**Kick-off: spare wiring set for feeder tables**

Service needs a spare wiring harness for the feeder table of a pick-and-place machine, 3,000 sets a year. A set serves nine slots. It has nine 14-wire signal leads from docking connectors on the wall to the board, and one three-wire power lead. Operators dock each feeder ten times a working day for five years.

**Given interfaces, mm**
- Wall, per slot: two M3 shoulder screws at 29 centres (shoulder 3.4 × 2, head 5.4 × 1.8). Opening 20.7 × 8.7, three corners filled by 1.4 × 1.5. Room 42 × 11 in front; connectors at most 16 deep behind.
- Feeder: tongue 16.7 × 1.9 to 2.0, seven pads a side at 2.0 pitch, one corner cut, tip 5.7 behind the wall face. Dowels place it within 0.4.
- Board, signals: 14-post JST PH headers, 120 from the wall. Plugs at most 8 deep.
- Board, power: five-post friction-lock header, 3.96 pitch, alternate posts live.
- Supply block, 350 from the board: five sockets at 5.0 pitch for 1.5 pins up to 10 long. Neighbouring blocks join by dovetails.

**Targets**
- 24 V DC; 2 A peak per feeder over two supply and two return wires, 4.5 A for all nine.
- Supply makes at least 0.7 mm before data; power earth at least 1.5 mm before its neighbours.
- A tug of 8 N on a signal wire or 15 N on a power wire pulls nothing out.
- A board plug holds on against 6 N.
- No feeder or signal plug mates reversed.
- 500 V for a minute between neighbouring contacts.
- Connector housings to UL 94 V-0.
- Factory air at 15 to 35 °C, tape dust, alcohol wiping.
- Every lead can be marked.

We are a connector and harness firm with a toolroom, presses, moulding, machining, plating and assembly. Outside suppliers cover casting, printing, sheet work, wire, film and rubber.

**Design reasoning**

**What moves and what must not**

The feeder arrives up to 0.4 mm off, ten times a day. Over five years of 250 days that is 12,500 dockings. The board plugs are mated once or twice in their lives. So the docking end needs float and a wearing surface, and the board end needs neither.

I run separate wires from each slot to its header. A 14-way ribbon at the header's 2.0 pitch would be 28 mm wide and stiff in its own plane, so it would resist the float of the docking connector. Loose wires do not. A feeder's 2 A divides over two wires, 1 A each. 24 AWG has about 0.2 mm² of copper, so it runs at 5 A/mm². Its 1.1 mm insulation also fits a contact at 2.0 pitch. I cut the wires to about 145 mm for the 120 mm run.

**A docking housing that follows the feeder**

I first consider screwing the housing down hard and letting the springs absorb the error. The contact crests stand 0.5 mm inside the face of a centred tongue. An error of 0.4 leaves 0.1 of deflection on one row, which is too little. So the housing floats. Its ears have 4.4 holes on the 3.4 shoulders, 0.5 each way, and 6.4 counterbores give the heads the same freedom. The ear under the head is 1.8 thick on a 2 mm shoulder, so the screw never clamps it. The body is 19.6 × 7.6, which leaves 0.55 all round in the opening. One full corner against three rebated ones fixes which way up it goes.

The mouth has a 0.6 chamfer, then a 30 degree funnel leads to a slot 2.25 high. The funnel gathers a 2.0 tongue from about 1 mm aside. A cut corner in both mouth and slot keys the feeder. A reversed tongue cannot pass the slot's throat at 2.7 mm from the mating face, and the first crests are at 5.2.

The contact could be a plain leaf pointing at the feeder, but the tongue would meet its tip end-on. I fold the leaf back instead, so the tongue runs up a 15 degree slope. The strip is 0.15 mm phosphor bronze. I estimate 0.5 to 0.7 N at the crest, to be tested. The crest carries gold over nickel for the 12,500 dockings; the rest is nickel only.

Supply first comes from position alone. The steps for the four supply contacts stand 2.6 mm further forward, so all 126 contacts are one piece. Each contact can float 0.19 mm between its step and its catch, so the supply crests lead by at least 2.41. Much of that goes when the tongue lies to one side, as it then meets one row's slopes sooner. For a 1.9 tongue in the 2.25 slot, with 0.05 of side play on each contact, this takes (0.35 + 0.10) / tan 15° = 1.68 mm. Steps only 1.0 forward would let data make first by 0.87; at 2.6 supply still leads by 0.73.

The tongue must also clear the lances of the supply contacts, so I set the data steps back instead and give every leaf an outer leg of 5.45. The data crests then stand 1.9 mm short of the docked tongue's tip, 1.7 with their float. The leg lies along its groove, which backs it, so its length hardly softens the spring.

Each contact has two lances, one on each wall. They bear on 2 × 0.63 × 0.15 = 0.19 mm². At 8 N that is 42 MPa. One lance springs into a side window. The other goes into a pocket 0.4 deep, whose floor keeps it from folding back. I choose 30% glass-filled PBT, V-0, because it is stiff and takes up little moisture.

**Six millimetres for a crimp, a catch and a spring**

The signal plug may be 8 mm deep. If I reuse the docking contact's layout, with crimp, lance and box in a line, the box front is 8.1 from the wire end. Two arms for the post add about 1.9. That cannot fit. So the catch moves into the plastic. Each cavity has a moulded finger 3.5 long and 0.6 thick, with two teeth that drop behind a bridge in the terminal. The body comes out at 6.9 deep.

The finger lifts 0.5 as the terminal passes. Strain is 1.5 × 0.6 × 0.5 / 3.5² = 3.7%. Glass-filled PBT would break at that, so this housing is unfilled V-0 nylon. The teeth bear on about 0.21 mm², or 38 MPa at 8 N.

Two arms pinch each 0.5 post at roughly 1 N a side, an estimate. With friction of 0.3, 14 × 2 × 1 × 0.3 gives 8.4 N of hold, and two small end bumps add to it. Two keys and the offset row of posts stop a reversed plug.

**The power lead**

All nine feeders draw 4.5 A through one pair. I take 18 AWG, about 0.021 Ω/m, and 400 mm of it. The drop is 2 × 0.4 × 0.021 × 4.5 = 0.08 V.

At the board, a 0.3 mm phosphor bronze terminal presses the post against the housing floor with a folded leaf. Its lance bears on 1.3 × 0.3 = 0.39 mm², so 15 N gives 38 MPa. A ramp on the housing goes under the header's lock.

The supply block wants round 1.5 mm pins. Turned pins have no spring of their own, so the housing supplies it with a split collet in each bore that closes behind a barb on the pin. The barb bears on about 0.93 mm², 16 MPa at 15 N. The earth pin stands 9 mm proud and the two power pins 7. The pins float 0.15, so earth leads by at least 1.85. The housing carries two dovetails on one side and two forks on the other.

**Tooling at these numbers**

The set needs 27,000 each of the docking and plug housings a year, and 378,000 each of their terminals. That means injection moulds and progressive dies. The docking mould parts behind the flange, with a slide on each side for the windows. The plug mould has 14 blades and one slide that forms the comb of fingers. The pin and socket housings, 3,000 of each, are moulded too, because collets and thin partitions are slow to machine.

All three stamped terminals share one U channel, with two pairs of crimp wings scaled to strip thickness. The front pair grips the strands and the rear pair the insulation. Bends have an inside radius of two thicknesses in the channel. The 9,000 pins are turned from C260 brass, which takes the crimp without splitting, and plated gold over nickel. A polyester label on the pin housing shows which way up it goes.

Wire, cable ties, marker sleeves, flagged marker ties and one twist tie are bought.

**Assembly**

1. Cut and strip the wires and crimp both ends.
2. Click the terminals into their housings from the rear, with the blue supply wires in the four forward docking ways. Tug each one.
3. Load the pins, earth in the middle way, and the socket terminals in alternate ways.
4. Stick on the label. Thread a marker sleeve on each signal lead's cable tie, and put a marker tie at each end of the power lead.
5. Test for opens, swaps and insulation, then bundle with the twist tie.

**Check against the brief**

- Wall room: met. Flange 38 × 9, or 39 × 10 with its float, in 42 × 11; body 15.7 behind the wall, of 16.
- Plug depth: met, 6.9 of 8 mm.
- Reach: met, about 145 and 400 mm of wire for 120 and 350.
- Misalignment of 0.4: met, 0.5 of float. A housing resting at the far end of its float is 0.9 off, just inside the funnel's reach of about 1.0.
- Current: to be tested for temperature rise. In factory air of 35 °C the 80 °C wire leaves 45 for it. The socket terminal narrows to 0.36 mm² beside its lance.
- Supply before data: not yet shown. With a 1.9 tongue lying to one side it is 2.6 - 0.19 - 1.68 = 0.73 mm against 0.7, if the feeder's pads run to the tongue's tip, which I must ask the buyer. The tolerances of bends and steps must be added up; if they take more than 0.03, the leaves need a steeper slope. This lead and the wipe on the data pads are both to be tested. Earth first: met, 1.85 mm at worst against 1.5.
- Tugs of 8 and 15 N: to be tested, with moist nylon as the worst case. On a signal wire the plug's own hold on its header, about 8.4 N plus the bumps, has little to spare.
- Plug hold of 6 N: to be tested.
- Reversed feeder or signal plug: met by the keys. The slot's 1.4 cut stops a tongue's full corner, and reversed posts stand 1.1 off their holes.
- 500 V: to be tested. The thinnest plastic between docking contacts is 0.41 mm.
- V-0 housings: the grades are V-0, but only down to a listed thickness. The listings must cover our thinnest walls, 0.41 mm in the docking housing, or the grade must change.
- 12,500 dockings, dust and alcohol: to be tested.
- Marking: met, a sleeve on each signal lead and two flags on the power lead.

Some weak spots stay open. A thin tongue of 1.9 lying to one side leaves one row at roughly 0.3 N; if its contact resistance is too high, the slot must be closer. The plug has friction but no latch; if it slips, the arms must pinch harder. The arms' roots may yield slightly at first mating, so their stress must be worked out before the dies are cut. The socket terminal is flat ahead of its box and bends easily before it is housed, so crimped leads need a tray. The conductor crimps are drawn without their serrations, which must be added, so crimp pull needs checking. A loose pin housing can be offered up reversed; the label, the two empty ways at one end and the hand of its dovetails only warn of it. It needs a key, and I must ask the buyer what the supply block offers for one.

design.py (build123d, millimetres) builds the pieces and their assembly, and ends with product, the parts list, where each made piece names the folder of its shop programs. Its other words: bodies: what moves as one, the first standing still; joins: how the copies of a body hold; cables: drawn only; order: each copy with the way it comes from, and how far; stands: false if it is held, hung or bolted down; part_of: the larger machine; in_place: wound, tied or threaded where it sits; yearly: how many are made in a year; spec: the ratings, loads, sizes and flows of such a product.

FILE: design.py
"""Feeder harness set for a pick-and-place machine: nine 14-way signal leads and one power lead."""
from math import cos, hypot, radians, sqrt

from build123d import *


# Housings: x along the row, y from the mating face to the wires, z toward the windows.
DRAFT = 0.6
CORE_DRAFT = 0.15  # of the plug's short cavities, which guide their terminals
SLOT_DRAFT = 0.4  # of the docking housing's long slot and the grooves that open into it
PLAY = 0.075  # behind a socket terminal's back, and on each flank of a dovetail
SIDE_PLAY = 0.05  # round a signal terminal

# Docking housing: floating drawer connector, two rows at 2.0 pitch
PITCH, WAYS, BLUE_WAYS = 2.0, 14, 4
FLANGE_L, FLANGE_H, FLANGE_T, FLANGE_CORNER, EAR_FROM, EAR_H = 38, 9, 4, 2.2, 10.5, 8
SCREW_SPAN, HEAD_D = 29, 6.4
SCREW_D, HEAD_DEPTH = 4.4, 2.2  # floats 0.5 on M3 shoulder screws (shoulder 3.4 x 2, head 5.4 x 1.8)
DOCK_L, DOCK_H, DOCK_DEPTH = 16.8, 7.6, 19.7
RIB_SPAN, RIB_H = 19.6, 4.6
MOUTH_L, MOUTH_H, MOUTH_DEPTH, MOUTH_FLARE = 19.6, 6.2, 1.2, 0.6
SLOT_L, SLOT_H, SLOT_FROM, SLOT_DEPTH, FUNNEL = 17, 2.25, 2.7, 9.8, 30  # gathers the feeder's tongue of 2.0 from 1 aside
MOUTH_KEY, SLOT_KEY = 2.2, 1.4  # one cut corner, so that a feeder enters one way up only
DOCK_FLOOR, DOCK_STOP, DOCK_SEAT_L = 1.05, 10.9, 6  # a cavity's inner face, its step for the contact's box, and its straight length
POCKET_DEPTH = 0.4  # shuts in the inner lance, which so cannot fold back
FIRST_MATE = 2.6  # the supply contacts stand so far forward; a thin tongue lying to one side takes 1.7 of it
DOCK_WINDOW_W, DOCK_WINDOW_L, DOCK_CATCH = 1.0, 2.7, 15.1
PANEL_L, PANEL_FROM, PANEL_TO, PANEL_FLOOR = 15, 8.6, 18.9, 3.35
RECESS_L, RECESS_W, RECESS_DEPTH = 18, 2.2, 0.3

# Plug housing, for the JST PH header B14B-PH-K: pocket 28.9 x 3.5, 0.5 square posts 2.3 from the closed wall, the other wall open over 25
PLUG_L, PLUG_H, PLUG_DEPTH, PLUG_WALL = 28.8, 3.4, 6.9, 0.7
LUG_SPAN, LUG_W, LUG_H, LUG_T = 29.8, 1.4, 4.6, 0.9
PLUG_ROOF, POST_HOLE, POST_DROP = 0.6, 0.65, 2.25  # the posts reach 3.4 to 4 in
TOOTH_H, TOOTH_LAND, TOOTH_RAMP, TOOTH_GAP = 0.55, 0.3, 0.9, 0.34  # two under each finger's tip
KEY_SPAN, KEY_W, KEY_H = 23.8, 1.0, 0.5  # polarising keys, in the header's open wall
BUMP_AT, BUMP_R, BUMP_H = (2.2, -2.1), 0.8, 0.15  # friction bumps, in the slots of the header's end walls
PLUG_CATCH, CROSS_SLOT, FINGER_L, SLIT_W = 2.0, 0.85, 3.5, 0.6

# Socket housing: 3.96 pitch, for a friction-lock header with 1.14 square posts
SOCKET_PITCH, POWER_WAYS = 3.96, 5
SOCKET_L, SOCKET_H, SOCKET_DEPTH, SOCKET_WALL = 20.2, 6.5, 14, 1.0
SOCKET_CAVITY_W, SOCKET_CAVITY_H, POST_GROOVE_W, POST_GROOVE_H = 3.1, 3.8, 1.4, 0.5
SOCKET_WINDOW_W, SOCKET_WINDOW_L, SOCKET_CATCH = 1.8, 5.5, 6.7
LIP, LIP_T = 0.3, 0.8
RAMP_L, RAMP_H, RAMP_AT = 12, 0.8, (1.5, 3.5, 4.5)  # locking ramp: foot, crest, heel

# Pin housing: 5.0 pitch, stacks sideways by dovetails
PIN_PITCH, BLOCK_L, BLOCK_H, BLOCK_DEPTH = 5.0, 26, 6.4, 19.5
BORE_D, BORE_CHAMFER = 4.0, 0.2
REAR_BORE_D, COLLET_TIP, COLLET_ROOT, COLLET_BORE, COLLET_WALL, COLLET_SLIT = 3.05, 4.5, 10, 1.6, 0.6, 1.3
COLLET_D, THROAT_TO, FUNNEL_TO, PASSAGE_D, PIN_STOP = 3.4, 5.1, 6.5, 2.35, 11
DOVETAIL_AT, DOVETAIL_OUT, DOVETAIL_NECK, DOVETAIL_W, FORK_W = (2, 8.5), 1.6, 1.0, 1.6, 3.0
PAD_AT, PAD_W, PAD_OUT = (13.2, 18), 2.4, 0.4
MARK_SPAN, MARK_AT, MARK_D, MARK_DEPTH = 22, (2.3, 8.5, 13.2, 17.6), 2.2, 0.2  # ejector seats
SEAM_L, SEAM_W, SEAM_DEPTH = 3, 0.4, 0.1  # over the outer partitions
LABEL_L, LABEL_W, LABEL_T, LABEL_R, LABEL_AT = 8.5, 5, 0.1, 0.5, 9.3

# Pins, in the frame of their housing
PIN_D, POWER_PROUD, EARTH_PROUD = 1.5, 7, 9
BARB_D, BARB_FROM, BARB_LAND, NECK_D, NECK_TO, CONE_TO = 2.2, 2.0, 0.4, 1.5, 5.3, 6.7
BARREL_D, PIN_END, BARREL_BORE, BARREL_DEPTH = 2.9, 18.8, 1.4, 6.8  # the barrel's shoulder stops behind the collet
CUP_BORE, CUP_DEPTH, SIGHT_D, SIGHT_AT = 2.2, 2.3, 0.7, 12.4  # insulation cup, and the hole that shows the strands and vents the plating
WAIST_BORE, WAIST_FROM, WAIST_TO = 0.95, 13.2, 15.3  # indent crimp, drawn round

# Stamped terminals: y = 0 at the wire end, the nose toward -y, the back on z = 0.
# A strip is a list of legs: (straight, then a bend's angle, its inside radius).
SIGNAL_T, POWER_T = 0.15, 0.3  # spring temper
SIGNAL_W, POWER_W = 1.38, 3.0  # over the channel that runs from the wire end to the contact
CAVITY_W = SIGNAL_W + 2 * SIDE_PLAY
BEND_R, CHANNEL_H, CHANNEL_FROM, STRANDS_D = 2, 4, 16.5, 3.3  # in thicknesses
BARRELS = [(0, 4, [(1.3, 90, 2), (3, 80, 2), (0.2, 0, 0)]),  # insulation crimp: from, to, half section, in thicknesses
           (6.5, 14, [(1.3, 90, 1), (0.7, 150, 0.55), (0.8, 0, 0)])]  # conductor crimp, without its serrations
FLARES = (20, 0)  # of their wings before crimping
DOCK_BOX, DOCK_BOX_H = (7.3, 8.1), 1.38
DOCK_LANCE_W, LANCE_ROOT_R, DOCK_LANCE = 0.63, 0.07, [(0.18, -5.6, 0.3), (3.0, 0, 0)]  # one on each wall
DOCK_LEAF_W, DOCK_LEAF = DOCK_BOX_H - (BEND_R + 1) * SIGNAL_T, [(5.45, 90, 0.45), (0.16, 75, 0.45), (2.4, 45, 0.45), (0.3, 0, 0)]  # 0.5 N on the tongue
PLUG_BOX, PLUG_BOX_H = (2.5, 3.9), 2.05
BRIDGE, SPINE_W, RAIL_H, TOOTH_ROOM = (4.9, 5.5), 0.22, 0.85, 1.4  # the lifted teeth need room to swing in behind the bridge
ARM_W, ARM_ROOT_R, ARM = 0.95, 0.12, [(0.15, 24, 0.3), (0.85, -52, 0.45), (0.35, 0, 0)]  # 1 N on each side of the post
SOCKET_BOX, SOCKET_BOX_H, SOCKET_PLATE = (5.0, 5.8), 3.75, (6.1, 11.5)
SOCKET_LANCE_W, SOCKET_LANCE_AT, LANCE_GAP, SOCKET_LANCE = 1.3, 10.9, 0.25, [(0.05, -8, 0.6), (3.4, 0, 0)]
SOCKET_LEAF_W, SOCKET_LEAF = 2.2, [(0.1, 90, 0.9), (0.35, 76, 0.9), (3.9, 45, 0.9), (0.8, 0, 0)]  # 2.5 N on the post
SOCKET_NOSE = SOCKET_PLATE[1] + SOCKET_LEAF[0][0] + SOCKET_LEAF[0][2] + POWER_T

# Wires and ties
SIGNAL_D, POWER_D = 1.1, 2.1  # 24 and 18 AWG, PVC, 300 V, 80 C
TIE_W, TIE_T, TIE_BORE, TIE_HEAD, TIE_HEAD_H = 2.5, 0.9, 5.1, 4.6, 3.8
SLEEVE_BORE, SLEEVE_WALL, SLEEVE_ARC = 3.4, 0.3, 80
MARKER_BORE, FLAG_L, FLAG_W = 4.5, 9, 4.4
TWIST_W, TWIST_T, TWIST_BORE, TWIST_CORE, TWIST_KNOT, TWIST_TAIL = 3.6, 0.4, 14.2, 0.8, 2.4, 10
TWIST_TAILS, TWIST_LAY = [(0.3, -0.1, -1), (1, -0.15, 0.6)], -25
RIBBON_PITCH, DOCK_EXIT, PLUG_EXIT, PLUG_SWAY, EARTH_LAY = 0.8, 1.5, 1.7, 0.6, 50
GREY, BLUE, GREEN, NATURAL = "#77787b plastic", "#0a72c4 plastic", "#12805a plastic", "#e2dfd4 plastic"  # earth is green and yellow

LAY_DOWN = [0.3, -0.5, 0.8]
LEADS = [
    ((-64.5, 21, 24, -94, 39, -19), (-34.5, 28, 24.5, -79, 36, 6), (43.5, -3.5, 11, -143, -2, -20), (67, -23, 5.2, 101, -5, 7)),
    ((-60.5, -5, 15.6, -64, 45, -19), (-10.5, 20.5, 14, -73, 17, 5), (41, -20.5, 6, -151, -6, -4), (58, -48, 6.3, 97, -5, -3)),
    ((-38.5, -29.5, 17.5, -19, 62, 18), (-8, 15.5, 17, -58, 8, -3), (32, -17.5, 13.5, -166, -20, 2), (48, -38.5, 11, 93, -6, 3)),
    ((-55.5, 48.5, 31, -87, 41, -3), (-7.5, 45.5, 28.5, -99, 20, 8), (53, -13.5, 15.5, -148, -5, -1), (78, -32, 12, 115, -13, 9)),
    ((-48.5, -12.5, 18, -59, 61, -18), (-8.5, 14, 23.5, -58, 37, 13), (49.5, -20.5, 12.5, -153, -29, -12), (74, -44, 9, 113, -14, -2)),
    ((-27, -36, 17, -21, 58, 9), (-5.5, 14.5, 20, -58, 26, -2), (41.5, -24.5, 19, -166, 9, -4), (60.5, -42.5, 16.5, 110, -20, -20)),
    ((-59, 16, 48.5, -89, 34, -29), (-8.5, 26, 35.5, -114, 50, -25), (61.5, -20, 19.5, -128, 4, -5), (82, -25, 19.5, 132, -10, -8)),
    ((-39.5, -7.5, 40.5, -74, 16, -20), (-9, 8, 36, -50, 47, 17), (59, -32, 29, -151, -22, -2), (84, -45.5, 24, 120, -16, 9)),
    ((-11.5, -50.5, 15, 14, 47, 21), (-1.5, 9.5, 26, -60, 36, 5), (47, -29, 25, -158, 7, -2), (65.5, -49, 19, 101, -21, 1)),
]
BUNDLE_AT = (31, 6, 18.5, -138, 0, -8)
SOCKET_AT = (95.5, -58.5, 9.8, 3, -27, 19)
PIN_BLOCK_AT = (-100, -50.5, BLOCK_H / 2, -9, 0, 0)
POWER_ROUTE = [(88, -7.5, 19.5, 13, -39, 12), (48, 71, 19, 33, -25, -4), (-17, 114.5, 14.5, 88, -147, 7),
               (-73, 76.5, 8, 150, -134, 5), (-87, 15, 4.5, 174, -23, 0)]  # a marker tie at each end


def row(count, pitch):
    return [(k - (count - 1) / 2) * pitch for k in range(count)]


def across(y, toward=1):
    """The plane across a housing at y. Its sketch's y is the housing's z; it faces the wires, or the mate if toward is -1."""
    return Plane((0, y, 0), x_dir=(-toward, 0, 0), z_dir=(0, toward, 0))


# Columns of the docking housing: x, and how far its two contacts stand forward
COLUMNS = [(x, FIRST_MATE * (2 * k >= WAYS - BLUE_WAYS)) for k, x in enumerate(row(WAYS // 2, PITCH))]


# Each way of the docking housing: the middle of its contact's back at the step, x toward the window, z up the contact's walls
DOCK_WAYS = [Pos(x, DOCK_STOP - ahead, 0) * Rot(Y=-90 * side) * Pos(DOCK_FLOOR + SIDE_PLAY + SIGNAL_W / 2, 0, DOCK_LEAF_W / 2 - DOCK_BOX_H)
             for x, ahead in COLUMNS for side in (1, -1)]
HANGING = (Align.CENTER, Align.MAX)


def keyed(length, height, key):
    with BuildSketch() as opening:
        Rectangle(length, height)
        chamfer(opening.vertices().sort_by_distance((length, height))[0], key)
        fillet(opening.vertices(), 0.3)
    return opening.sketch


def dock_cavity():
    with BuildPart() as cavity:
        with BuildSketch(across(0)), Locations((0, DOCK_BOX_H / 2)):
            Rectangle(CAVITY_W, DOCK_BOX_H + 2 * SIDE_PLAY)
        extrude(amount=DOCK_SEAT_L)
        extrude(cavity.faces().sort_by(Axis.Y)[-1], amount=DOCK_DEPTH - DOCK_STOP - DOCK_SEAT_L + FIRST_MATE, taper=-DRAFT)
    return cavity.part


def dock_window():
    with BuildPart() as window:
        with BuildSketch(Plane.YZ.offset(CAVITY_W / 2)), Locations((DOCK_CATCH - DOCK_STOP, DOCK_BOX_H - DOCK_LANCE_W - 2 * SIDE_PLAY)):
            Rectangle(DOCK_WINDOW_L, DOCK_WINDOW_W, align=(Align.MAX, Align.MIN))
        extrude(amount=DOCK_H / 2)
    return window.part


def make_docking_housing():
    mouth, slot = keyed(MOUTH_L, MOUTH_H, MOUTH_KEY), keyed(SLOT_L, SLOT_H, SLOT_KEY)
    with BuildPart() as way:
        add([dock_cavity(), dock_window()])
        with BuildSketch(across(0, -1)), Locations((0, DOCK_BOX_H + SIDE_PLAY)):  # groove for the leaf
            Rectangle(CAVITY_W, DOCK_LEAF_W + 3 * SIDE_PLAY, align=HANGING)
        extrude(amount=DOCK_STOP - MOUTH_DEPTH, taper=-SLOT_DRAFT)
        with BuildSketch(across(DOCK_CATCH - DOCK_STOP, -1)), Locations((-CAVITY_W / 2, DOCK_BOX_H - DOCK_LANCE_W / 2)):  # pocket for the inner lance
            Rectangle(2 * POCKET_DEPTH, DOCK_LANCE_W + 2 * SIDE_PLAY)
        extrude(amount=DOCK_CATCH - SLOT_DEPTH, taper=-DRAFT)
    with BuildPart() as housing:
        with BuildSketch(across(FLANGE_T, -1)) as flange:
            Polygon((0, 0), (FLANGE_L / 2, 0), (FLANGE_L / 2, EAR_H / 2 - FLANGE_CORNER), (FLANGE_L / 2 - FLANGE_CORNER, EAR_H / 2),
                    (EAR_FROM, FLANGE_H / 2), (0, FLANGE_H / 2), align=None)
            mirror(about=Plane.XZ)
            mirror(about=Plane.YZ)
            fillet(flange.vertices(), 1.5)
        extrude(amount=FLANGE_T, taper=DRAFT)
        with BuildSketch(across(FLANGE_T)) as body:
            Rectangle(DOCK_L, DOCK_H)
            Rectangle(RIB_SPAN, RIB_H)
            Rectangle(RIB_SPAN / 2, DOCK_H / 2, align=Align.MAX)  # one full corner keys the body in the machine's wall
            fillet(body.vertices(), 0.4)
        extrude(amount=DOCK_DEPTH - FLANGE_T, taper=DRAFT)
        with Locations(across(0, -1)), GridLocations(SCREW_SPAN, 0, 2, 1):
            CounterBoreHole(SCREW_D / 2, HEAD_D / 2, HEAD_DEPTH, FLANGE_T)
        with BuildSketch(across(MOUTH_FLARE, -1)):
            RectangleRounded(MOUTH_L, MOUTH_H, 0.3)
        extrude(amount=MOUTH_FLARE, taper=-45, mode=Mode.SUBTRACT)
        for opening, start, end, taper in (mouth, MOUTH_FLARE, MOUTH_DEPTH, DRAFT), (slot, SLOT_FROM, MOUTH_DEPTH, -FUNNEL), (slot, SLOT_FROM, SLOT_DEPTH, SLOT_DRAFT):
            with BuildSketch(across(start)):
                add(opening)
            extrude(amount=end - start, taper=taper, mode=Mode.SUBTRACT)
        with Locations(DOCK_WAYS):
            add(way.part, mode=Mode.SUBTRACT)
        for side in 1, -1:
            with BuildSketch(Plane.XY.offset(side * PANEL_FLOOR)), Locations((0, (PANEL_FROM + PANEL_TO) / 2)):
                Rectangle(PANEL_L, PANEL_TO - PANEL_FROM)
            with BuildSketch(Plane.XY.offset(side * (FLANGE_H / 2 - RECESS_DEPTH))), Locations((0, FLANGE_T / 2)):
                Rectangle(RECESS_L, RECESS_W)
            extrude(amount=side * DOCK_H, mode=Mode.SUBTRACT)
    return housing.part


def plug_comb():
    """The cross slot and the slits that free one finger over each cavity. Between bare terminals the partitions keep their height."""
    with BuildPart() as comb:
        for depth, slot, slit in (PLUG_ROOF, PITCH, FINGER_L), (PLUG_ROOF + TOOTH_H, CAVITY_W, TOOTH_LAND + TOOTH_RAMP):
            with BuildSketch(), GridLocations(PITCH, 0, WAYS, 1):
                with Locations((0, PLUG_CATCH - CROSS_SLOT / 2)):
                    Rectangle(slot, CROSS_SLOT)
                with Locations((0, PLUG_CATCH + slit / 2)), GridLocations(PITCH - SLIT_W / 2, 0, 2, 1):
                    Rectangle(SLIT_W / 2, slit)
            extrude(amount=-depth - 2 * SIDE_PLAY)
    return comb.part


def make_plug_housing():
    comb, height = plug_comb(), PLUG_BOX_H + 2 * SIDE_PLAY
    with BuildPart() as cavity:
        with BuildSketch(across(PLUG_WALL)), Locations((0, -PLUG_ROOF)):
            Rectangle(CAVITY_W, height, align=HANGING)
        extrude(amount=PLUG_DEPTH - PLUG_WALL, taper=-CORE_DRAFT)
        with BuildSketch(Plane.YZ.offset(TOOTH_GAP / 2), Plane.YZ.offset(-TOOTH_GAP / 2 - CAVITY_W)):  # the finger's teeth, and the stop before them
            with Locations((PLUG_CATCH + TOOTH_LAND, -PLUG_ROOF - TOOTH_H)):
                Polygon((0, 0), (2 * TOOTH_RAMP, 2 * TOOTH_H), (-PLUG_CATCH, 2 * TOOTH_H), (-PLUG_CATCH, 0), align=None)
        extrude(amount=CAVITY_W, mode=Mode.SUBTRACT)
    with BuildPart() as housing:
        with BuildSketch(across(PLUG_DEPTH, -1)):
            RectangleRounded(PLUG_L, PLUG_H, 0.2, align=HANGING)
            with Locations((0, -PLUG_H)), GridLocations(KEY_SPAN, 0, 2, 1):
                Rectangle(KEY_W, 2 * KEY_H)
        extrude(amount=PLUG_DEPTH, taper=DRAFT)
        with BuildSketch(across(PLUG_DEPTH, -1)), GridLocations(LUG_SPAN - LUG_W, 0, 2, 1):
            Rectangle(LUG_W, LUG_H, align=HANGING)
        extrude(amount=LUG_T, taper=DRAFT)
        with Locations((0, *BUMP_AT)), GridLocations(PLUG_L + 2 * (BUMP_H - BUMP_R), 0, 2, 1):
            Sphere(BUMP_R, rotation=(0, 0, 90))
        with GridLocations(PITCH, 0, WAYS, 1):
            add(cavity.part, mode=Mode.SUBTRACT)
        with BuildSketch(across(PLUG_WALL, -1)), Locations((0, -POST_DROP)), GridLocations(PITCH, 0, WAYS, 1):
            Rectangle(POST_HOLE, POST_HOLE)
        extrude(amount=PLUG_WALL, taper=-20, mode=Mode.SUBTRACT)  # lead-in for the posts
        add(comb, mode=Mode.SUBTRACT)
    return housing.part


def make_socket_housing():
    floor = -SOCKET_WALL - SOCKET_CAVITY_H
    with BuildPart() as housing:
        for extra, depth in (0, SOCKET_DEPTH), (2 * LIP, LIP_T):
            with BuildSketch(across(SOCKET_DEPTH, -1)), Locations((0, -SOCKET_H / 2)):
                RectangleRounded(SOCKET_L + extra, SOCKET_H + extra, 0.4)
            extrude(amount=depth, taper=DRAFT)
        with BuildSketch(Plane.YZ):
            Polygon(*zip(RAMP_AT, (0.2 - SOCKET_H, -SOCKET_H - RAMP_H, 0.2 - SOCKET_H)), align=None)
        extrude(amount=RAMP_L / 2, both=True)
        with BuildSketch(across(SOCKET_WALL)), GridLocations(SOCKET_PITCH, 0, POWER_WAYS, 1), Locations((0, floor)):
            Rectangle(SOCKET_CAVITY_W, SOCKET_CAVITY_H, align=(Align.CENTER, Align.MIN))
            Rectangle(POST_GROOVE_W + 2 * PLAY, 2 * POST_GROOVE_H)
        extrude(amount=SOCKET_DEPTH - SOCKET_WALL, taper=-DRAFT, mode=Mode.SUBTRACT)
        with BuildSketch(across(SOCKET_WALL, -1)), GridLocations(SOCKET_PITCH, 0, POWER_WAYS, 1), Locations((0, floor - POST_GROOVE_H)):
            Rectangle(POST_GROOVE_W, POST_GROOVE_W, align=(Align.CENTER, Align.MIN))
        extrude(amount=SOCKET_WALL, taper=-12, mode=Mode.SUBTRACT)  # lead-in for the posts
        with BuildSketch(), Locations((0, SOCKET_CATCH - SOCKET_WINDOW_L / 2)), GridLocations(SOCKET_PITCH, 0, POWER_WAYS, 1):
            Rectangle(SOCKET_WINDOW_W, SOCKET_WINDOW_L)
        extrude(amount=-SOCKET_WALL - PLAY, mode=Mode.SUBTRACT)
    return housing.part


# Inside of a collet, from its tip to the step that stops the pin
COLLET = [(COLLET_BORE / 2, COLLET_TIP), (COLLET_BORE / 2, THROAT_TO), (PASSAGE_D / 2, FUNNEL_TO), (PASSAGE_D / 2 + 0.04, PIN_STOP)]


def make_pin_housing():
    with BuildPart() as bore:  # one way, round a collet of two jaws
        with BuildSketch():
            Polygon((0, 0), (BORE_D / 2 + 0.1 + BORE_CHAMFER, 0), (BORE_D / 2 + 0.1, BORE_CHAMFER),
                    (BORE_D / 2, COLLET_ROOT), (COLLET_D / 2 + 0.04, COLLET_ROOT), (COLLET_D / 2, FUNNEL_TO),
                    (COLLET_BORE / 2 + COLLET_WALL, COLLET_TIP), *COLLET, (REAR_BORE_D / 2, PIN_STOP),
                    (REAR_BORE_D / 2 + 0.08, PIN_END), (BORE_D / 2, BLOCK_DEPTH), (0, BLOCK_DEPTH), align=None)
        revolve(axis=Axis.Y)
        with BuildSketch(across(COLLET_TIP)):
            Rectangle(COLLET_SLIT, BORE_D - 0.3)
        extrude(amount=COLLET_ROOT - COLLET_TIP, taper=DRAFT)
    with BuildPart() as housing:
        with BuildSketch():
            Rectangle(BLOCK_L, BLOCK_DEPTH, align=(Align.CENTER, Align.MIN))
            with Locations([(0, y) for y in PAD_AT]):
                Rectangle(BLOCK_L + 2 * PAD_OUT, PAD_W)
            with Locations([(BLOCK_L / 2, y) for y in DOVETAIL_AT]):
                Rectangle(2 * DOVETAIL_OUT, FORK_W)
            for x, play, mode in (-BLOCK_L / 2, 0, Mode.ADD), (BLOCK_L / 2 + DOVETAIL_OUT, PLAY, Mode.SUBTRACT):
                neck, tail = DOVETAIL_NECK / 2 + play, DOVETAIL_W / 2 + play
                with Locations([(x, y) for y in DOVETAIL_AT]):
                    Polygon((0, -neck), (0, neck), (-DOVETAIL_OUT, tail), (-DOVETAIL_OUT, -tail), align=None, mode=mode)
        extrude(amount=BLOCK_H / 2, taper=DRAFT)
        mirror(about=Plane.XY)
        with GridLocations(PIN_PITCH, 0, POWER_WAYS, 1):
            add(bore.part, mode=Mode.SUBTRACT)
        with Locations([(0, y, BLOCK_H / 2) for y in MARK_AT]), GridLocations(MARK_SPAN, 0, 2, 1):
            Hole(MARK_D / 2, MARK_DEPTH)
        with Locations((0, PIN_STOP, BLOCK_H / 2)), GridLocations(3 * PIN_PITCH, 0, 2, 1):
            Box(SEAM_L, SEAM_W, 2 * SEAM_DEPTH, mode=Mode.SUBTRACT)
    return housing.part


def make_label():
    with BuildPart() as label:
        with BuildSketch():
            RectangleRounded(LABEL_L, LABEL_W, LABEL_R)
        extrude(amount=LABEL_T)
    return label.part


def pin(proud, crimped):
    r, catch = PIN_D / 2, COLLET_TIP - 2 * PLAY
    waist_d = sqrt(BARREL_D**2 - BARREL_BORE**2 + WAIST_BORE**2)
    outside, inside = ([(d / 2, WAIST_FROM - 0.4), (waist / 2, WAIST_FROM), (waist / 2, WAIST_TO), (d / 2, WAIST_TO + 0.4)] if crimped else []
                       for d, waist in ((BARREL_D, waist_d), (BARREL_BORE, WAIST_BORE)))
    with BuildPart() as contact:
        with BuildSketch():
            with BuildLine():
                CenterArc((0, r - proud), r, -90, 90)
                Polyline((r, r - proud), (r, BARB_FROM), (BARB_D / 2, catch - BARB_LAND), (BARB_D / 2, catch), (NECK_D / 2, catch), (NECK_D / 2, NECK_TO),
                         (BARB_D / 2, CONE_TO), (BARB_D / 2, PIN_STOP), (BARREL_D / 2, PIN_STOP),
                         *outside, (BARREL_D / 2, PIN_END), (CUP_BORE / 2, PIN_END), (CUP_BORE / 2, PIN_END - CUP_DEPTH),
                         (BARREL_BORE / 2, PIN_END - CUP_DEPTH - 0.3 * (CUP_BORE - BARREL_BORE)), *inside[::-1],
                         (BARREL_BORE / 2, PIN_END - BARREL_DEPTH), (0, PIN_END - BARREL_DEPTH - 0.3 * BARREL_BORE), (0, -proud))
            make_face()
        revolve(axis=Axis.Y)
        with Locations((0, SIGHT_AT, BARREL_D / 2)):
            Hole(SIGHT_D / 2, BARREL_D / 2)
    return contact.part


def make_power_pin(crimped=True):
    return pin(POWER_PROUD, crimped)


def make_earth_pin(crimped=True):
    return pin(EARTH_PROUD, crimped)


def section(start, legs, t):
    """The edge of a bent strip whose middle line leaves start along x."""
    with BuildSketch() as edge:
        with BuildLine():
            at, way = Vector(start), Vector(1, 0)
            for length, angle, radius in legs:
                at = Line(at, at + way * length) @ 1
                if angle:
                    arc = JernArc(at, way, radius + t / 2, angle)
                    at, way = arc @ 1, arc % 1
        trace(line_width=t)
    return edge.face()


def strip(plane, start, legs, t, width):
    """A bent strip; half its width lies on each side of the plane."""
    edge = section(start, legs, t)
    with BuildPart() as bent:
        extrude(plane * edge, amount=width / 2, both=True)
    return bent.part


SIDE_VIEW = Plane((0, 0, 0), x_dir=(0, -1, 0), z_dir=(-1, 0, 0))  # x toward a terminal's nose, y up


def channel(t, width, height):
    """The legs of half a U section."""
    corner = (BEND_R + 1) * t
    return [(width / 2 - corner, 90, BEND_R * t), (height - corner, 0, 0)]


def unrolled(legs, t):
    return sum(length + radians(abs(angle)) * (radius + t / 2) for length, angle, radius in legs)


def wings(t, width, crimped):
    """From, to and half section of the two crimp barrels."""
    for (start, end, legs), flare in zip(BARRELS, FLARES):
        shut = [(n * t, angle, r * t) for n, angle, r in legs]
        floor, (upright, _, _) = channel(t, width, CHANNEL_H * t)
        foot = [floor, (upright, -flare, BEND_R * t)]
        yield start * t, end * t, shut if crimped else [*foot, (unrolled(shut, t) - unrolled(foot, t), 0, 0)]


def wall(t, start, end, legs):
    """A length of a terminal's +x half."""
    return strip(Plane.XZ.offset((start + end) / 2), (0, t / 2), legs, t, end - start)


def finger(root, top, width, legs):
    """A spring that runs from a signal terminal's +x wall toward the nose; a positive angle bends it inward."""
    return strip(Plane((0, 0, top - width / 2), x_dir=(0, -1, 0), z_dir=(0, 0, -1)), (root, (SIGNAL_T - SIGNAL_W) / 2), legs, SIGNAL_T, width)


def terminal_back(t, width, box, height, crimped):
    """The +x half of what all stamped terminals share: one channel that carries two crimp barrels and the box that fills the cavity."""
    low = channel(t, width, CHANNEL_H * t)
    barrels = list(wings(t, width, crimped))
    ends = [section((0, t / 2), [legs[0], (CHANNEL_H * t - t - legs[0][2], 0, 0)], t) for legs in (barrels[0][2], barrels[1][2], low)]
    with BuildPart() as back:
        for k, reach in enumerate((barrels[1][0], CHANNEL_FROM * t)):  # the crimper draws the channel in toward each barrel
            add(wall(t, *barrels[k]))
            loft([Plane.XZ.offset(barrels[k][1]) * ends[k], Plane.XZ.offset(reach) * ends[k + 1]], ruled=True)
        add(wall(t, CHANNEL_FROM * t, box[0], low))
        add(wall(t, *box, channel(t, width, height)))
    return back.part


def notches(part, *places):
    """The edges through a wall's thickness at these lengths and heights."""
    return [part.edges().filter_by(Axis.X).sort_by_distance((SIGNAL_W / 2, -y, z))[0] for y, z in places]


def make_docking_contact(crimped=True):
    with BuildPart() as contact:  # lies on its side: each wall has a lance, and the outer wall runs on as a leaf that is folded back
        mirror(finger(DOCK_BOX[0], DOCK_BOX_H, DOCK_LANCE_W, DOCK_LANCE), about=Plane.XZ.offset(DOCK_BOX[0]))
        add(terminal_back(SIGNAL_T, SIGNAL_W, DOCK_BOX, DOCK_BOX_H, crimped))
        fillet(notches(contact, (DOCK_BOX[0], CHANNEL_H * SIGNAL_T), (DOCK_BOX[0], DOCK_BOX_H - DOCK_LANCE_W)), LANCE_ROOT_R)
        mirror(about=Plane.YZ)
        add(finger(DOCK_BOX[1], DOCK_BOX_H, DOCK_LEAF_W, DOCK_LEAF))
    return contact.part


def make_plug_terminal(crimped=True):
    t = SIGNAL_T
    with BuildPart() as terminal:  # lies back up: the finger's two teeth drop into windows behind the bridge, and two arms pinch the post
        add(terminal_back(t, SIGNAL_W, PLUG_BOX, PLUG_BOX_H, crimped))
        add(wall(t, PLUG_BOX[1], BRIDGE[1], channel(t, SIGNAL_W, RAIL_H)))
        add(finger(PLUG_BOX[1], PLUG_BOX_H, ARM_W, ARM))
        fillet(notches(terminal, (PLUG_BOX[1], RAIL_H), (PLUG_BOX[1], PLUG_BOX_H - ARM_W)), ARM_ROOT_R)
        with BuildSketch(), Locations((SPINE_W / 2, -BRIDGE[0])):
            Rectangle(SIGNAL_W, TOOTH_ROOM, align=Align.MIN)
        extrude(amount=TOOTH_H, mode=Mode.SUBTRACT)
        mirror(about=Plane.YZ)
    return terminal.part


def make_socket_terminal(crimped=True):
    t = POWER_T
    with BuildPart() as terminal:  # the channel's floor runs on as a plate with a lance, and a leaf that is folded back over it
        add(terminal_back(t, POWER_W, SOCKET_BOX, SOCKET_BOX_H, crimped))
        mirror(about=Plane.YZ)
        with BuildSketch():
            with Locations((0, -SOCKET_BOX[1])):
                Rectangle(POWER_W - 2 * (BEND_R + 1) * t, SOCKET_PLATE[0] - SOCKET_BOX[1], align=HANGING)
            with Locations((0, -SOCKET_PLATE[0])):
                Rectangle(POWER_W, SOCKET_PLATE[1] - SOCKET_PLATE[0], align=HANGING)
            with Locations((0, -SOCKET_LANCE_AT)):
                Rectangle(SOCKET_LANCE_W + 2 * LANCE_GAP, unrolled(SOCKET_LANCE, t) + LANCE_GAP, align=(Align.CENTER, Align.MIN), mode=Mode.SUBTRACT)
        extrude(amount=t)
        add(strip(SIDE_VIEW.rotated((0, 0, 180)), (-SOCKET_LANCE_AT, t / 2), SOCKET_LANCE, t, SOCKET_LANCE_W))
        add(strip(SIDE_VIEW, (SOCKET_PLATE[1], t / 2), SOCKET_LEAF, t, SOCKET_LEAF_W))
    return terminal.part


def make_cable_tie(bore=TIE_BORE):
    with BuildPart() as tie:  # strap and ratchet as one closed ring
        Cylinder(bore / 2 + TIE_T, TIE_W)
        with Locations((-(bore + TIE_HEAD_H) / 2 - 0.1, 0)):
            head = Box(TIE_HEAD_H, TIE_HEAD, TIE_HEAD, mode=Mode.PRIVATE)
        add(head.fillet(0.6, head.edges()))
        Hole(bore / 2)
    return tie.part


def make_marker_sleeve():
    with BuildPart() as sleeve:  # threaded on a cable tie, which draws it flat against the wires
        with BuildSketch(Plane.XZ), Locations((TIE_BORE / 2 + TIE_T, 0)):
            Circle(SLEEVE_BORE / 2 + SLEEVE_WALL)
            split(bisect_by=Plane.YZ.offset(TIE_BORE / 2 - SLEEVE_WALL))
            offset(amount=-SLEEVE_WALL, mode=Mode.SUBTRACT)
        revolve(axis=-Axis.Z, revolution_arc=SLEEVE_ARC)
    return sleeve.part


def make_marker_tie():
    with BuildPart() as tie:
        add(make_cable_tie(MARKER_BORE))
        with BuildSketch(), Locations((-1, (MARKER_BORE + TIE_T) / 2 + 0.1)):
            RectangleRounded(FLAG_L, TIE_T, 0.3)
        extrude(amount=FLAG_W / 2, both=True)
    return tie.part


def make_twist_tie():
    r = (TWIST_BORE + TWIST_CORE) / 2
    with BuildSketch() as ribbon:  # a soft wire in a flat cover
        Rectangle(TWIST_T, TWIST_W)
        Circle(TWIST_CORE / 2)
    with BuildPart() as tie:
        with BuildSketch(Plane.XZ), Locations((r, 0)):
            add(ribbon.sketch)
        revolve(axis=Axis.Z)
        with BuildSketch(across(r)):  # the twisted ends as a knob
            Circle(TWIST_W / 2 + 0.2)
        extrude(amount=TWIST_KNOT)
        fillet(tie.edges().sort_by(Axis.Y)[-1], 0.8)
        for way in TWIST_TAILS:
            with BuildSketch(Plane((0, r + TWIST_KNOT / 2, 0), x_dir=Vector(way).cross(Vector(0, 1, 0)), z_dir=way)):
                add(ribbon.sketch, rotation=90)
            extrude(amount=TWIST_TAIL)
    return tie.part


def pose(x, y, z, turn, bank, climb):
    return Pos(x, y, z) * Rot(Z=turn) * Rot(Y=bank) * Rot(X=climb)


def packed(count):
    """Places of so many signal wires in a round bundle, lowest first."""
    grid = [((i + (j + 1) % 2 / 2) * SIGNAL_D, j * SIGNAL_D * cos(radians(30))) for i in range(-9, 9) for j in range(-9, 9)]
    return sorted(sorted(grid, key=lambda p: hypot(*p))[:count], key=lambda p: p[1])


def thirds(places):
    return [sorted(places[k * len(places) // 3:(k + 1) * len(places) // 3]) for k in range(3)]


def via(place, at, way=(0, 1, 0)):
    """A point of a wire and its direction there, both given in the frame of place."""
    point = (place * Pos(at)).position
    return ["harness", list(point), list(((place * Pos(at) * Pos(way)).position - point).normalized())]


DOCKS, BOWS, TIES, PLUGS = ([pose(*p) for p in column] for column in zip(*LEADS))
ROUTE = [pose(*p) for p in POWER_ROUTE]
BUNDLE, PIN_BLOCK, SOCKET = pose(*BUNDLE_AT), pose(*PIN_BLOCK_AT), pose(*SOCKET_AT)
ROUND_WIRES = Rot(X=90)

# Seats of the terminals in their housings, in the order of the wires
DOCK_SEATS = [way * Pos(0, DOCK_BOX[1], 0) for way in DOCK_WAYS]
PLUG_SEATS = [Pos(-x, PLUG_CATCH - CROSS_SLOT + BRIDGE[1], -PLUG_ROOF - SIDE_PLAY) * Rot(Y=180) for x in row(WAYS, PITCH)]
SOCKET_SEATS = [Pos(way * SOCKET_PITCH, SOCKET_WALL + SOCKET_NOSE, -SOCKET_WALL - PLAY) * Rot(Y=180) for way in (2, -2, 0)]  # earth, supply, return
PIN_SEATS = [Pos(way * PIN_PITCH, 0, 0) for way in (0, 2, 1)]


def signal_wires():
    cells = [cell for tier in thirds(packed(len(LEADS) * WAYS)) for cell in thirds(tier)]
    axis, crimp = SIGNAL_T + SIGNAL_D / 2, -BARRELS[1][0] * SIGNAL_T
    for dock, bow, cell, tie, plug in zip(DOCKS, BOWS, cells, TIES, PLUGS):
        for k, (x, (bx, bz), (tx, tz)) in enumerate(zip(row(WAYS, RIBBON_PITCH), cell, sorted(packed(WAYS)))):
            contact, terminal = dock * DOCK_SEATS[k], plug * PLUG_SEATS[k]
            yield {"d": SIGNAL_D, "finish": BLUE if k >= WAYS - BLUE_WAYS else GREY, "through": [
                via(contact, (0, crimp, axis)), via(contact, (0, DOCK_EXIT + FIRST_MATE * (k >= WAYS - BLUE_WAYS), axis)),
                via(bow, (x, 0, (-1) ** k * RIBBON_PITCH / 2)), via(BUNDLE, (bx, 0, bz)), via(tie, (tx, 0, tz)),
                via(terminal, (-PLUG_SWAY, PLUG_EXIT, axis), (1, -1, 0)), via(terminal, (0, crimp, axis), (0, -1, 0))]}


def power_wires():
    axis, crimp = POWER_T + POWER_D / 2, -BARRELS[1][0] * POWER_T
    for k, finish in enumerate((GREEN, BLUE, BLUE)):
        terminal, contact = SOCKET * SOCKET_SEATS[k], PIN_BLOCK * PIN_SEATS[k]
        yield {"d": POWER_D, "finish": finish, "through": [
            via(terminal, (0, crimp, axis)), via(terminal, (0, PLUG_EXIT, axis)),
            *[via(place * Rot(Y=-EARTH_LAY - 120 * k), (POWER_D / sqrt(3), 0, 0)) for place in ROUTE],
            via(contact, (0, BLOCK_DEPTH, 0), (0, -1, 0)), via(contact, (0, PIN_END - CUP_DEPTH, 0), (0, -1, 0))]}


def bare_ends():
    """The stripped strands of each wire, which lie in the conductor crimps."""
    signal = [place * seat for places, seats in ((DOCKS, DOCK_SEATS), (PLUGS, PLUG_SEATS)) for place in places for seat in seats]
    for t, terminals in (SIGNAL_T, signal), (POWER_T, [SOCKET * seat for seat in SOCKET_SEATS]):
        for terminal in terminals:
            yield {"d": STRANDS_D * t, "finish": "copper", "through": [via(terminal, (0, -y * t, (1 + STRANDS_D / 2) * t), (0, -1, 0)) for y in BARRELS[1][:2]]}
    for seat in PIN_SEATS:
        yield {"d": STRANDS_D * POWER_T, "finish": "copper", "through": [via(PIN_BLOCK * seat, (0, y, 0)) for y in (PIN_END - BARREL_DEPTH, PIN_END - CUP_DEPTH)]}


if __name__ == "__main__":
    docking_housing, docking_contact = make_docking_housing(), make_docking_contact()
    plug_housing, plug_terminal = make_plug_housing(), make_plug_terminal()
    socket_terminal, power_pin = make_socket_terminal(), make_power_pin()
    cable_tie, marker_sleeve, marker_tie = make_cable_tie(), make_marker_sleeve(), make_marker_tie()
    assembly = Compound(children=[
        *[dock * docking_housing for dock in DOCKS],  # Docking housing
        *[dock * seat * docking_contact for dock in DOCKS for seat in DOCK_SEATS],  # Docking contact
        *[plug * plug_housing for plug in PLUGS],  # Plug housing
        *[plug * seat * plug_terminal for plug in PLUGS for seat in PLUG_SEATS],  # Plug terminal
        *[tie * ROUND_WIRES * cable_tie for tie in TIES],  # Cable tie
        *[tie * ROUND_WIRES * marker_sleeve for tie in TIES],  # Marker sleeve
        BUNDLE * Rot(Y=TWIST_LAY) * ROUND_WIRES * make_twist_tie(),  # Twist tie-1
        PIN_BLOCK * make_pin_housing(),  # Pin housing-1
        PIN_BLOCK * PIN_SEATS[0] * make_earth_pin(),  # Earth pin-1
        *[PIN_BLOCK * seat * power_pin for seat in PIN_SEATS[1:]],  # Power pin
        PIN_BLOCK * Pos(0, LABEL_AT, BLOCK_H / 2) * make_label(),  # Label-1
        SOCKET * make_socket_housing(),  # Socket housing-1
        *[SOCKET * seat * socket_terminal for seat in SOCKET_SEATS],  # Socket terminal
        *[place * ROUND_WIRES * marker_tie for place in (ROUTE[0], ROUTE[-1])],  # Marker tie
    ])


def copies(name, count, first=0):
    return [f"{name}-{first + k + 1}" for k in range(count)]


def made(name, material, finish, **more):
    return name, {"folder": name.lower().replace(" ", "_"), "material": material, "finish": finish, **more}


# Each housing, its place, and the terminals that click into it from the rear
CONNECTORS = [
    *[(f"Docking housing-{k + 1}", dock, copies("Docking contact", WAYS, k * WAYS)) for k, dock in enumerate(DOCKS)],
    *[(f"Plug housing-{k + 1}", plug, copies("Plug terminal", WAYS, k * WAYS)) for k, plug in enumerate(PLUGS)],
    ("Pin housing-1", PIN_BLOCK, ["Earth pin-1", *copies("Power pin", 2)]),
    ("Socket housing-1", SOCKET, copies("Socket terminal", 3))]


def loading():  # the terminals go in one by one, each already crimped on its wire
    for housing, place, terminals in sorted(CONNECTORS, key=lambda c: c[1].position.dot(Vector(LAY_DOWN))):
        yield {"group": f"loaded {housing}", "steps": [{"put": [housing]}, {"put": terminals, "from": list(place.y_axis.direction), "travel": 32}]}
        yield {"put": [f"@loaded {housing}"], "from": LAY_DOWN, "travel": 120}


product = {
    "name": "Feeder harness set",
    "yearly": 3000,
    "part_of": "pick-and-place machine",
    "stands": False,
    "pieces": dict([  # set: crimped on its wire, before it goes into its housing
        made("Docking housing", "PBT-GF30 V0", "black plastic"),
        made("Docking contact", "phosphor bronze", "nickel", flexible=True, set=True),  # gold on the crest only
        made("Plug housing", "PA6 V0", "white plastic"),
        made("Plug terminal", "phosphor bronze", "tin", flexible=True, set=True),
        made("Pin housing", "PA6 V0", "#d2d2d0 plastic"),
        made("Power pin", "brass C260", "gold", set=True),  # a cold-forming brass, as the barrel is crimped
        made("Earth pin", "brass C260", "gold", set=True),
        made("Label", "polyester film", "white plastic"),
        made("Socket housing", "PA6 V0", NATURAL),
        made("Socket terminal", "phosphor bronze", "tin", flexible=True, set=True),
        ("Cable tie", {"bought": "cable tie 2.5 x 100, trimmed", "material": "PA6", "finish": NATURAL, "grams": 0.15}),
        ("Marker sleeve", {"bought": "PVC marker sleeve 3.4 x 6", "material": "PVC", "finish": "white plastic", "grams": 0.03}),
        ("Marker tie", {"bought": "marker cable tie 2.5 x 100 with flag, trimmed", "material": "PA6", "finish": NATURAL, "grams": 0.2}),
        ("Twist tie", {"bought": "twist tie, wire in a flat PVC cover", "material": "PVC", "finish": "black plastic", "grams": 0.3})]),  # steel core
    "bodies": {"harness": []},  # the leads are limp, and only wires and ties link the connectors
    # What gives in a snap is the lance, the plug housing's finger or the pin housing's collet.
    # The 258 crimps and the ties' grip are joins to wires, and are not listed
    "joins": [["Label-1", "Pin housing-1", "glue"], *[[terminal, housing, "snap"] for housing, _, terminals in CONNECTORS for terminal in terminals],
              *[[*pair, "tie"] for pair in zip(copies("Marker sleeve", len(LEADS)), copies("Cable tie", len(LEADS)))]],
    "cables": [*signal_wires(), *power_wires(), *bare_ends()],  # 129 wires, each as its insulated length and two bare ends
    "order": [*loading(),
              {"put": ["Label-1"], "from": [0, 0, 1], "travel": 10},
              {"put": copies("Marker sleeve", len(LEADS)), "in_place": "threaded"},
              {"put": copies("Cable tie", len(LEADS)) + copies("Marker tie", 2), "in_place": "tied"},  # drawn tight on their ratchets
              {"put": ["Twist tie-1"], "in_place": "tied"}],
    "spec": {"volts": 24, "range_c": [-20, 80], "grams": 108,  # the wires are about 65 g of it
             "mates": [["Docking housing-1", f"holes {SCREW_SPAN}", *via(DOCKS[0], (0, FLANGE_T, 0))[1:]],
                       ["Docking housing-1", "drawer connector 2 x 7, 2.0 pitch", *via(DOCKS[0], (0, 0, 0), (0, -1, 0))[1:]],
                       ["Plug housing-1", "board header JST B14B-PH-K, 1 x 14, 2.0 pitch", *via(PLUGS[0], (0, 0, -POST_DROP), (0, -1, 0))[1:]],
                       ["Socket housing-1", "board header 1 x 5, 3.96 pitch", *via(SOCKET, (0, 0, -SOCKET_WALL - SOCKET_CAVITY_H), (0, -1, 0))[1:]],
                       ["Pin housing-1", "socket block 1 x 5, 5.0 pitch", *via(PIN_BLOCK, (0, 0, 0), (0, -1, 0))[1:]]]},
}
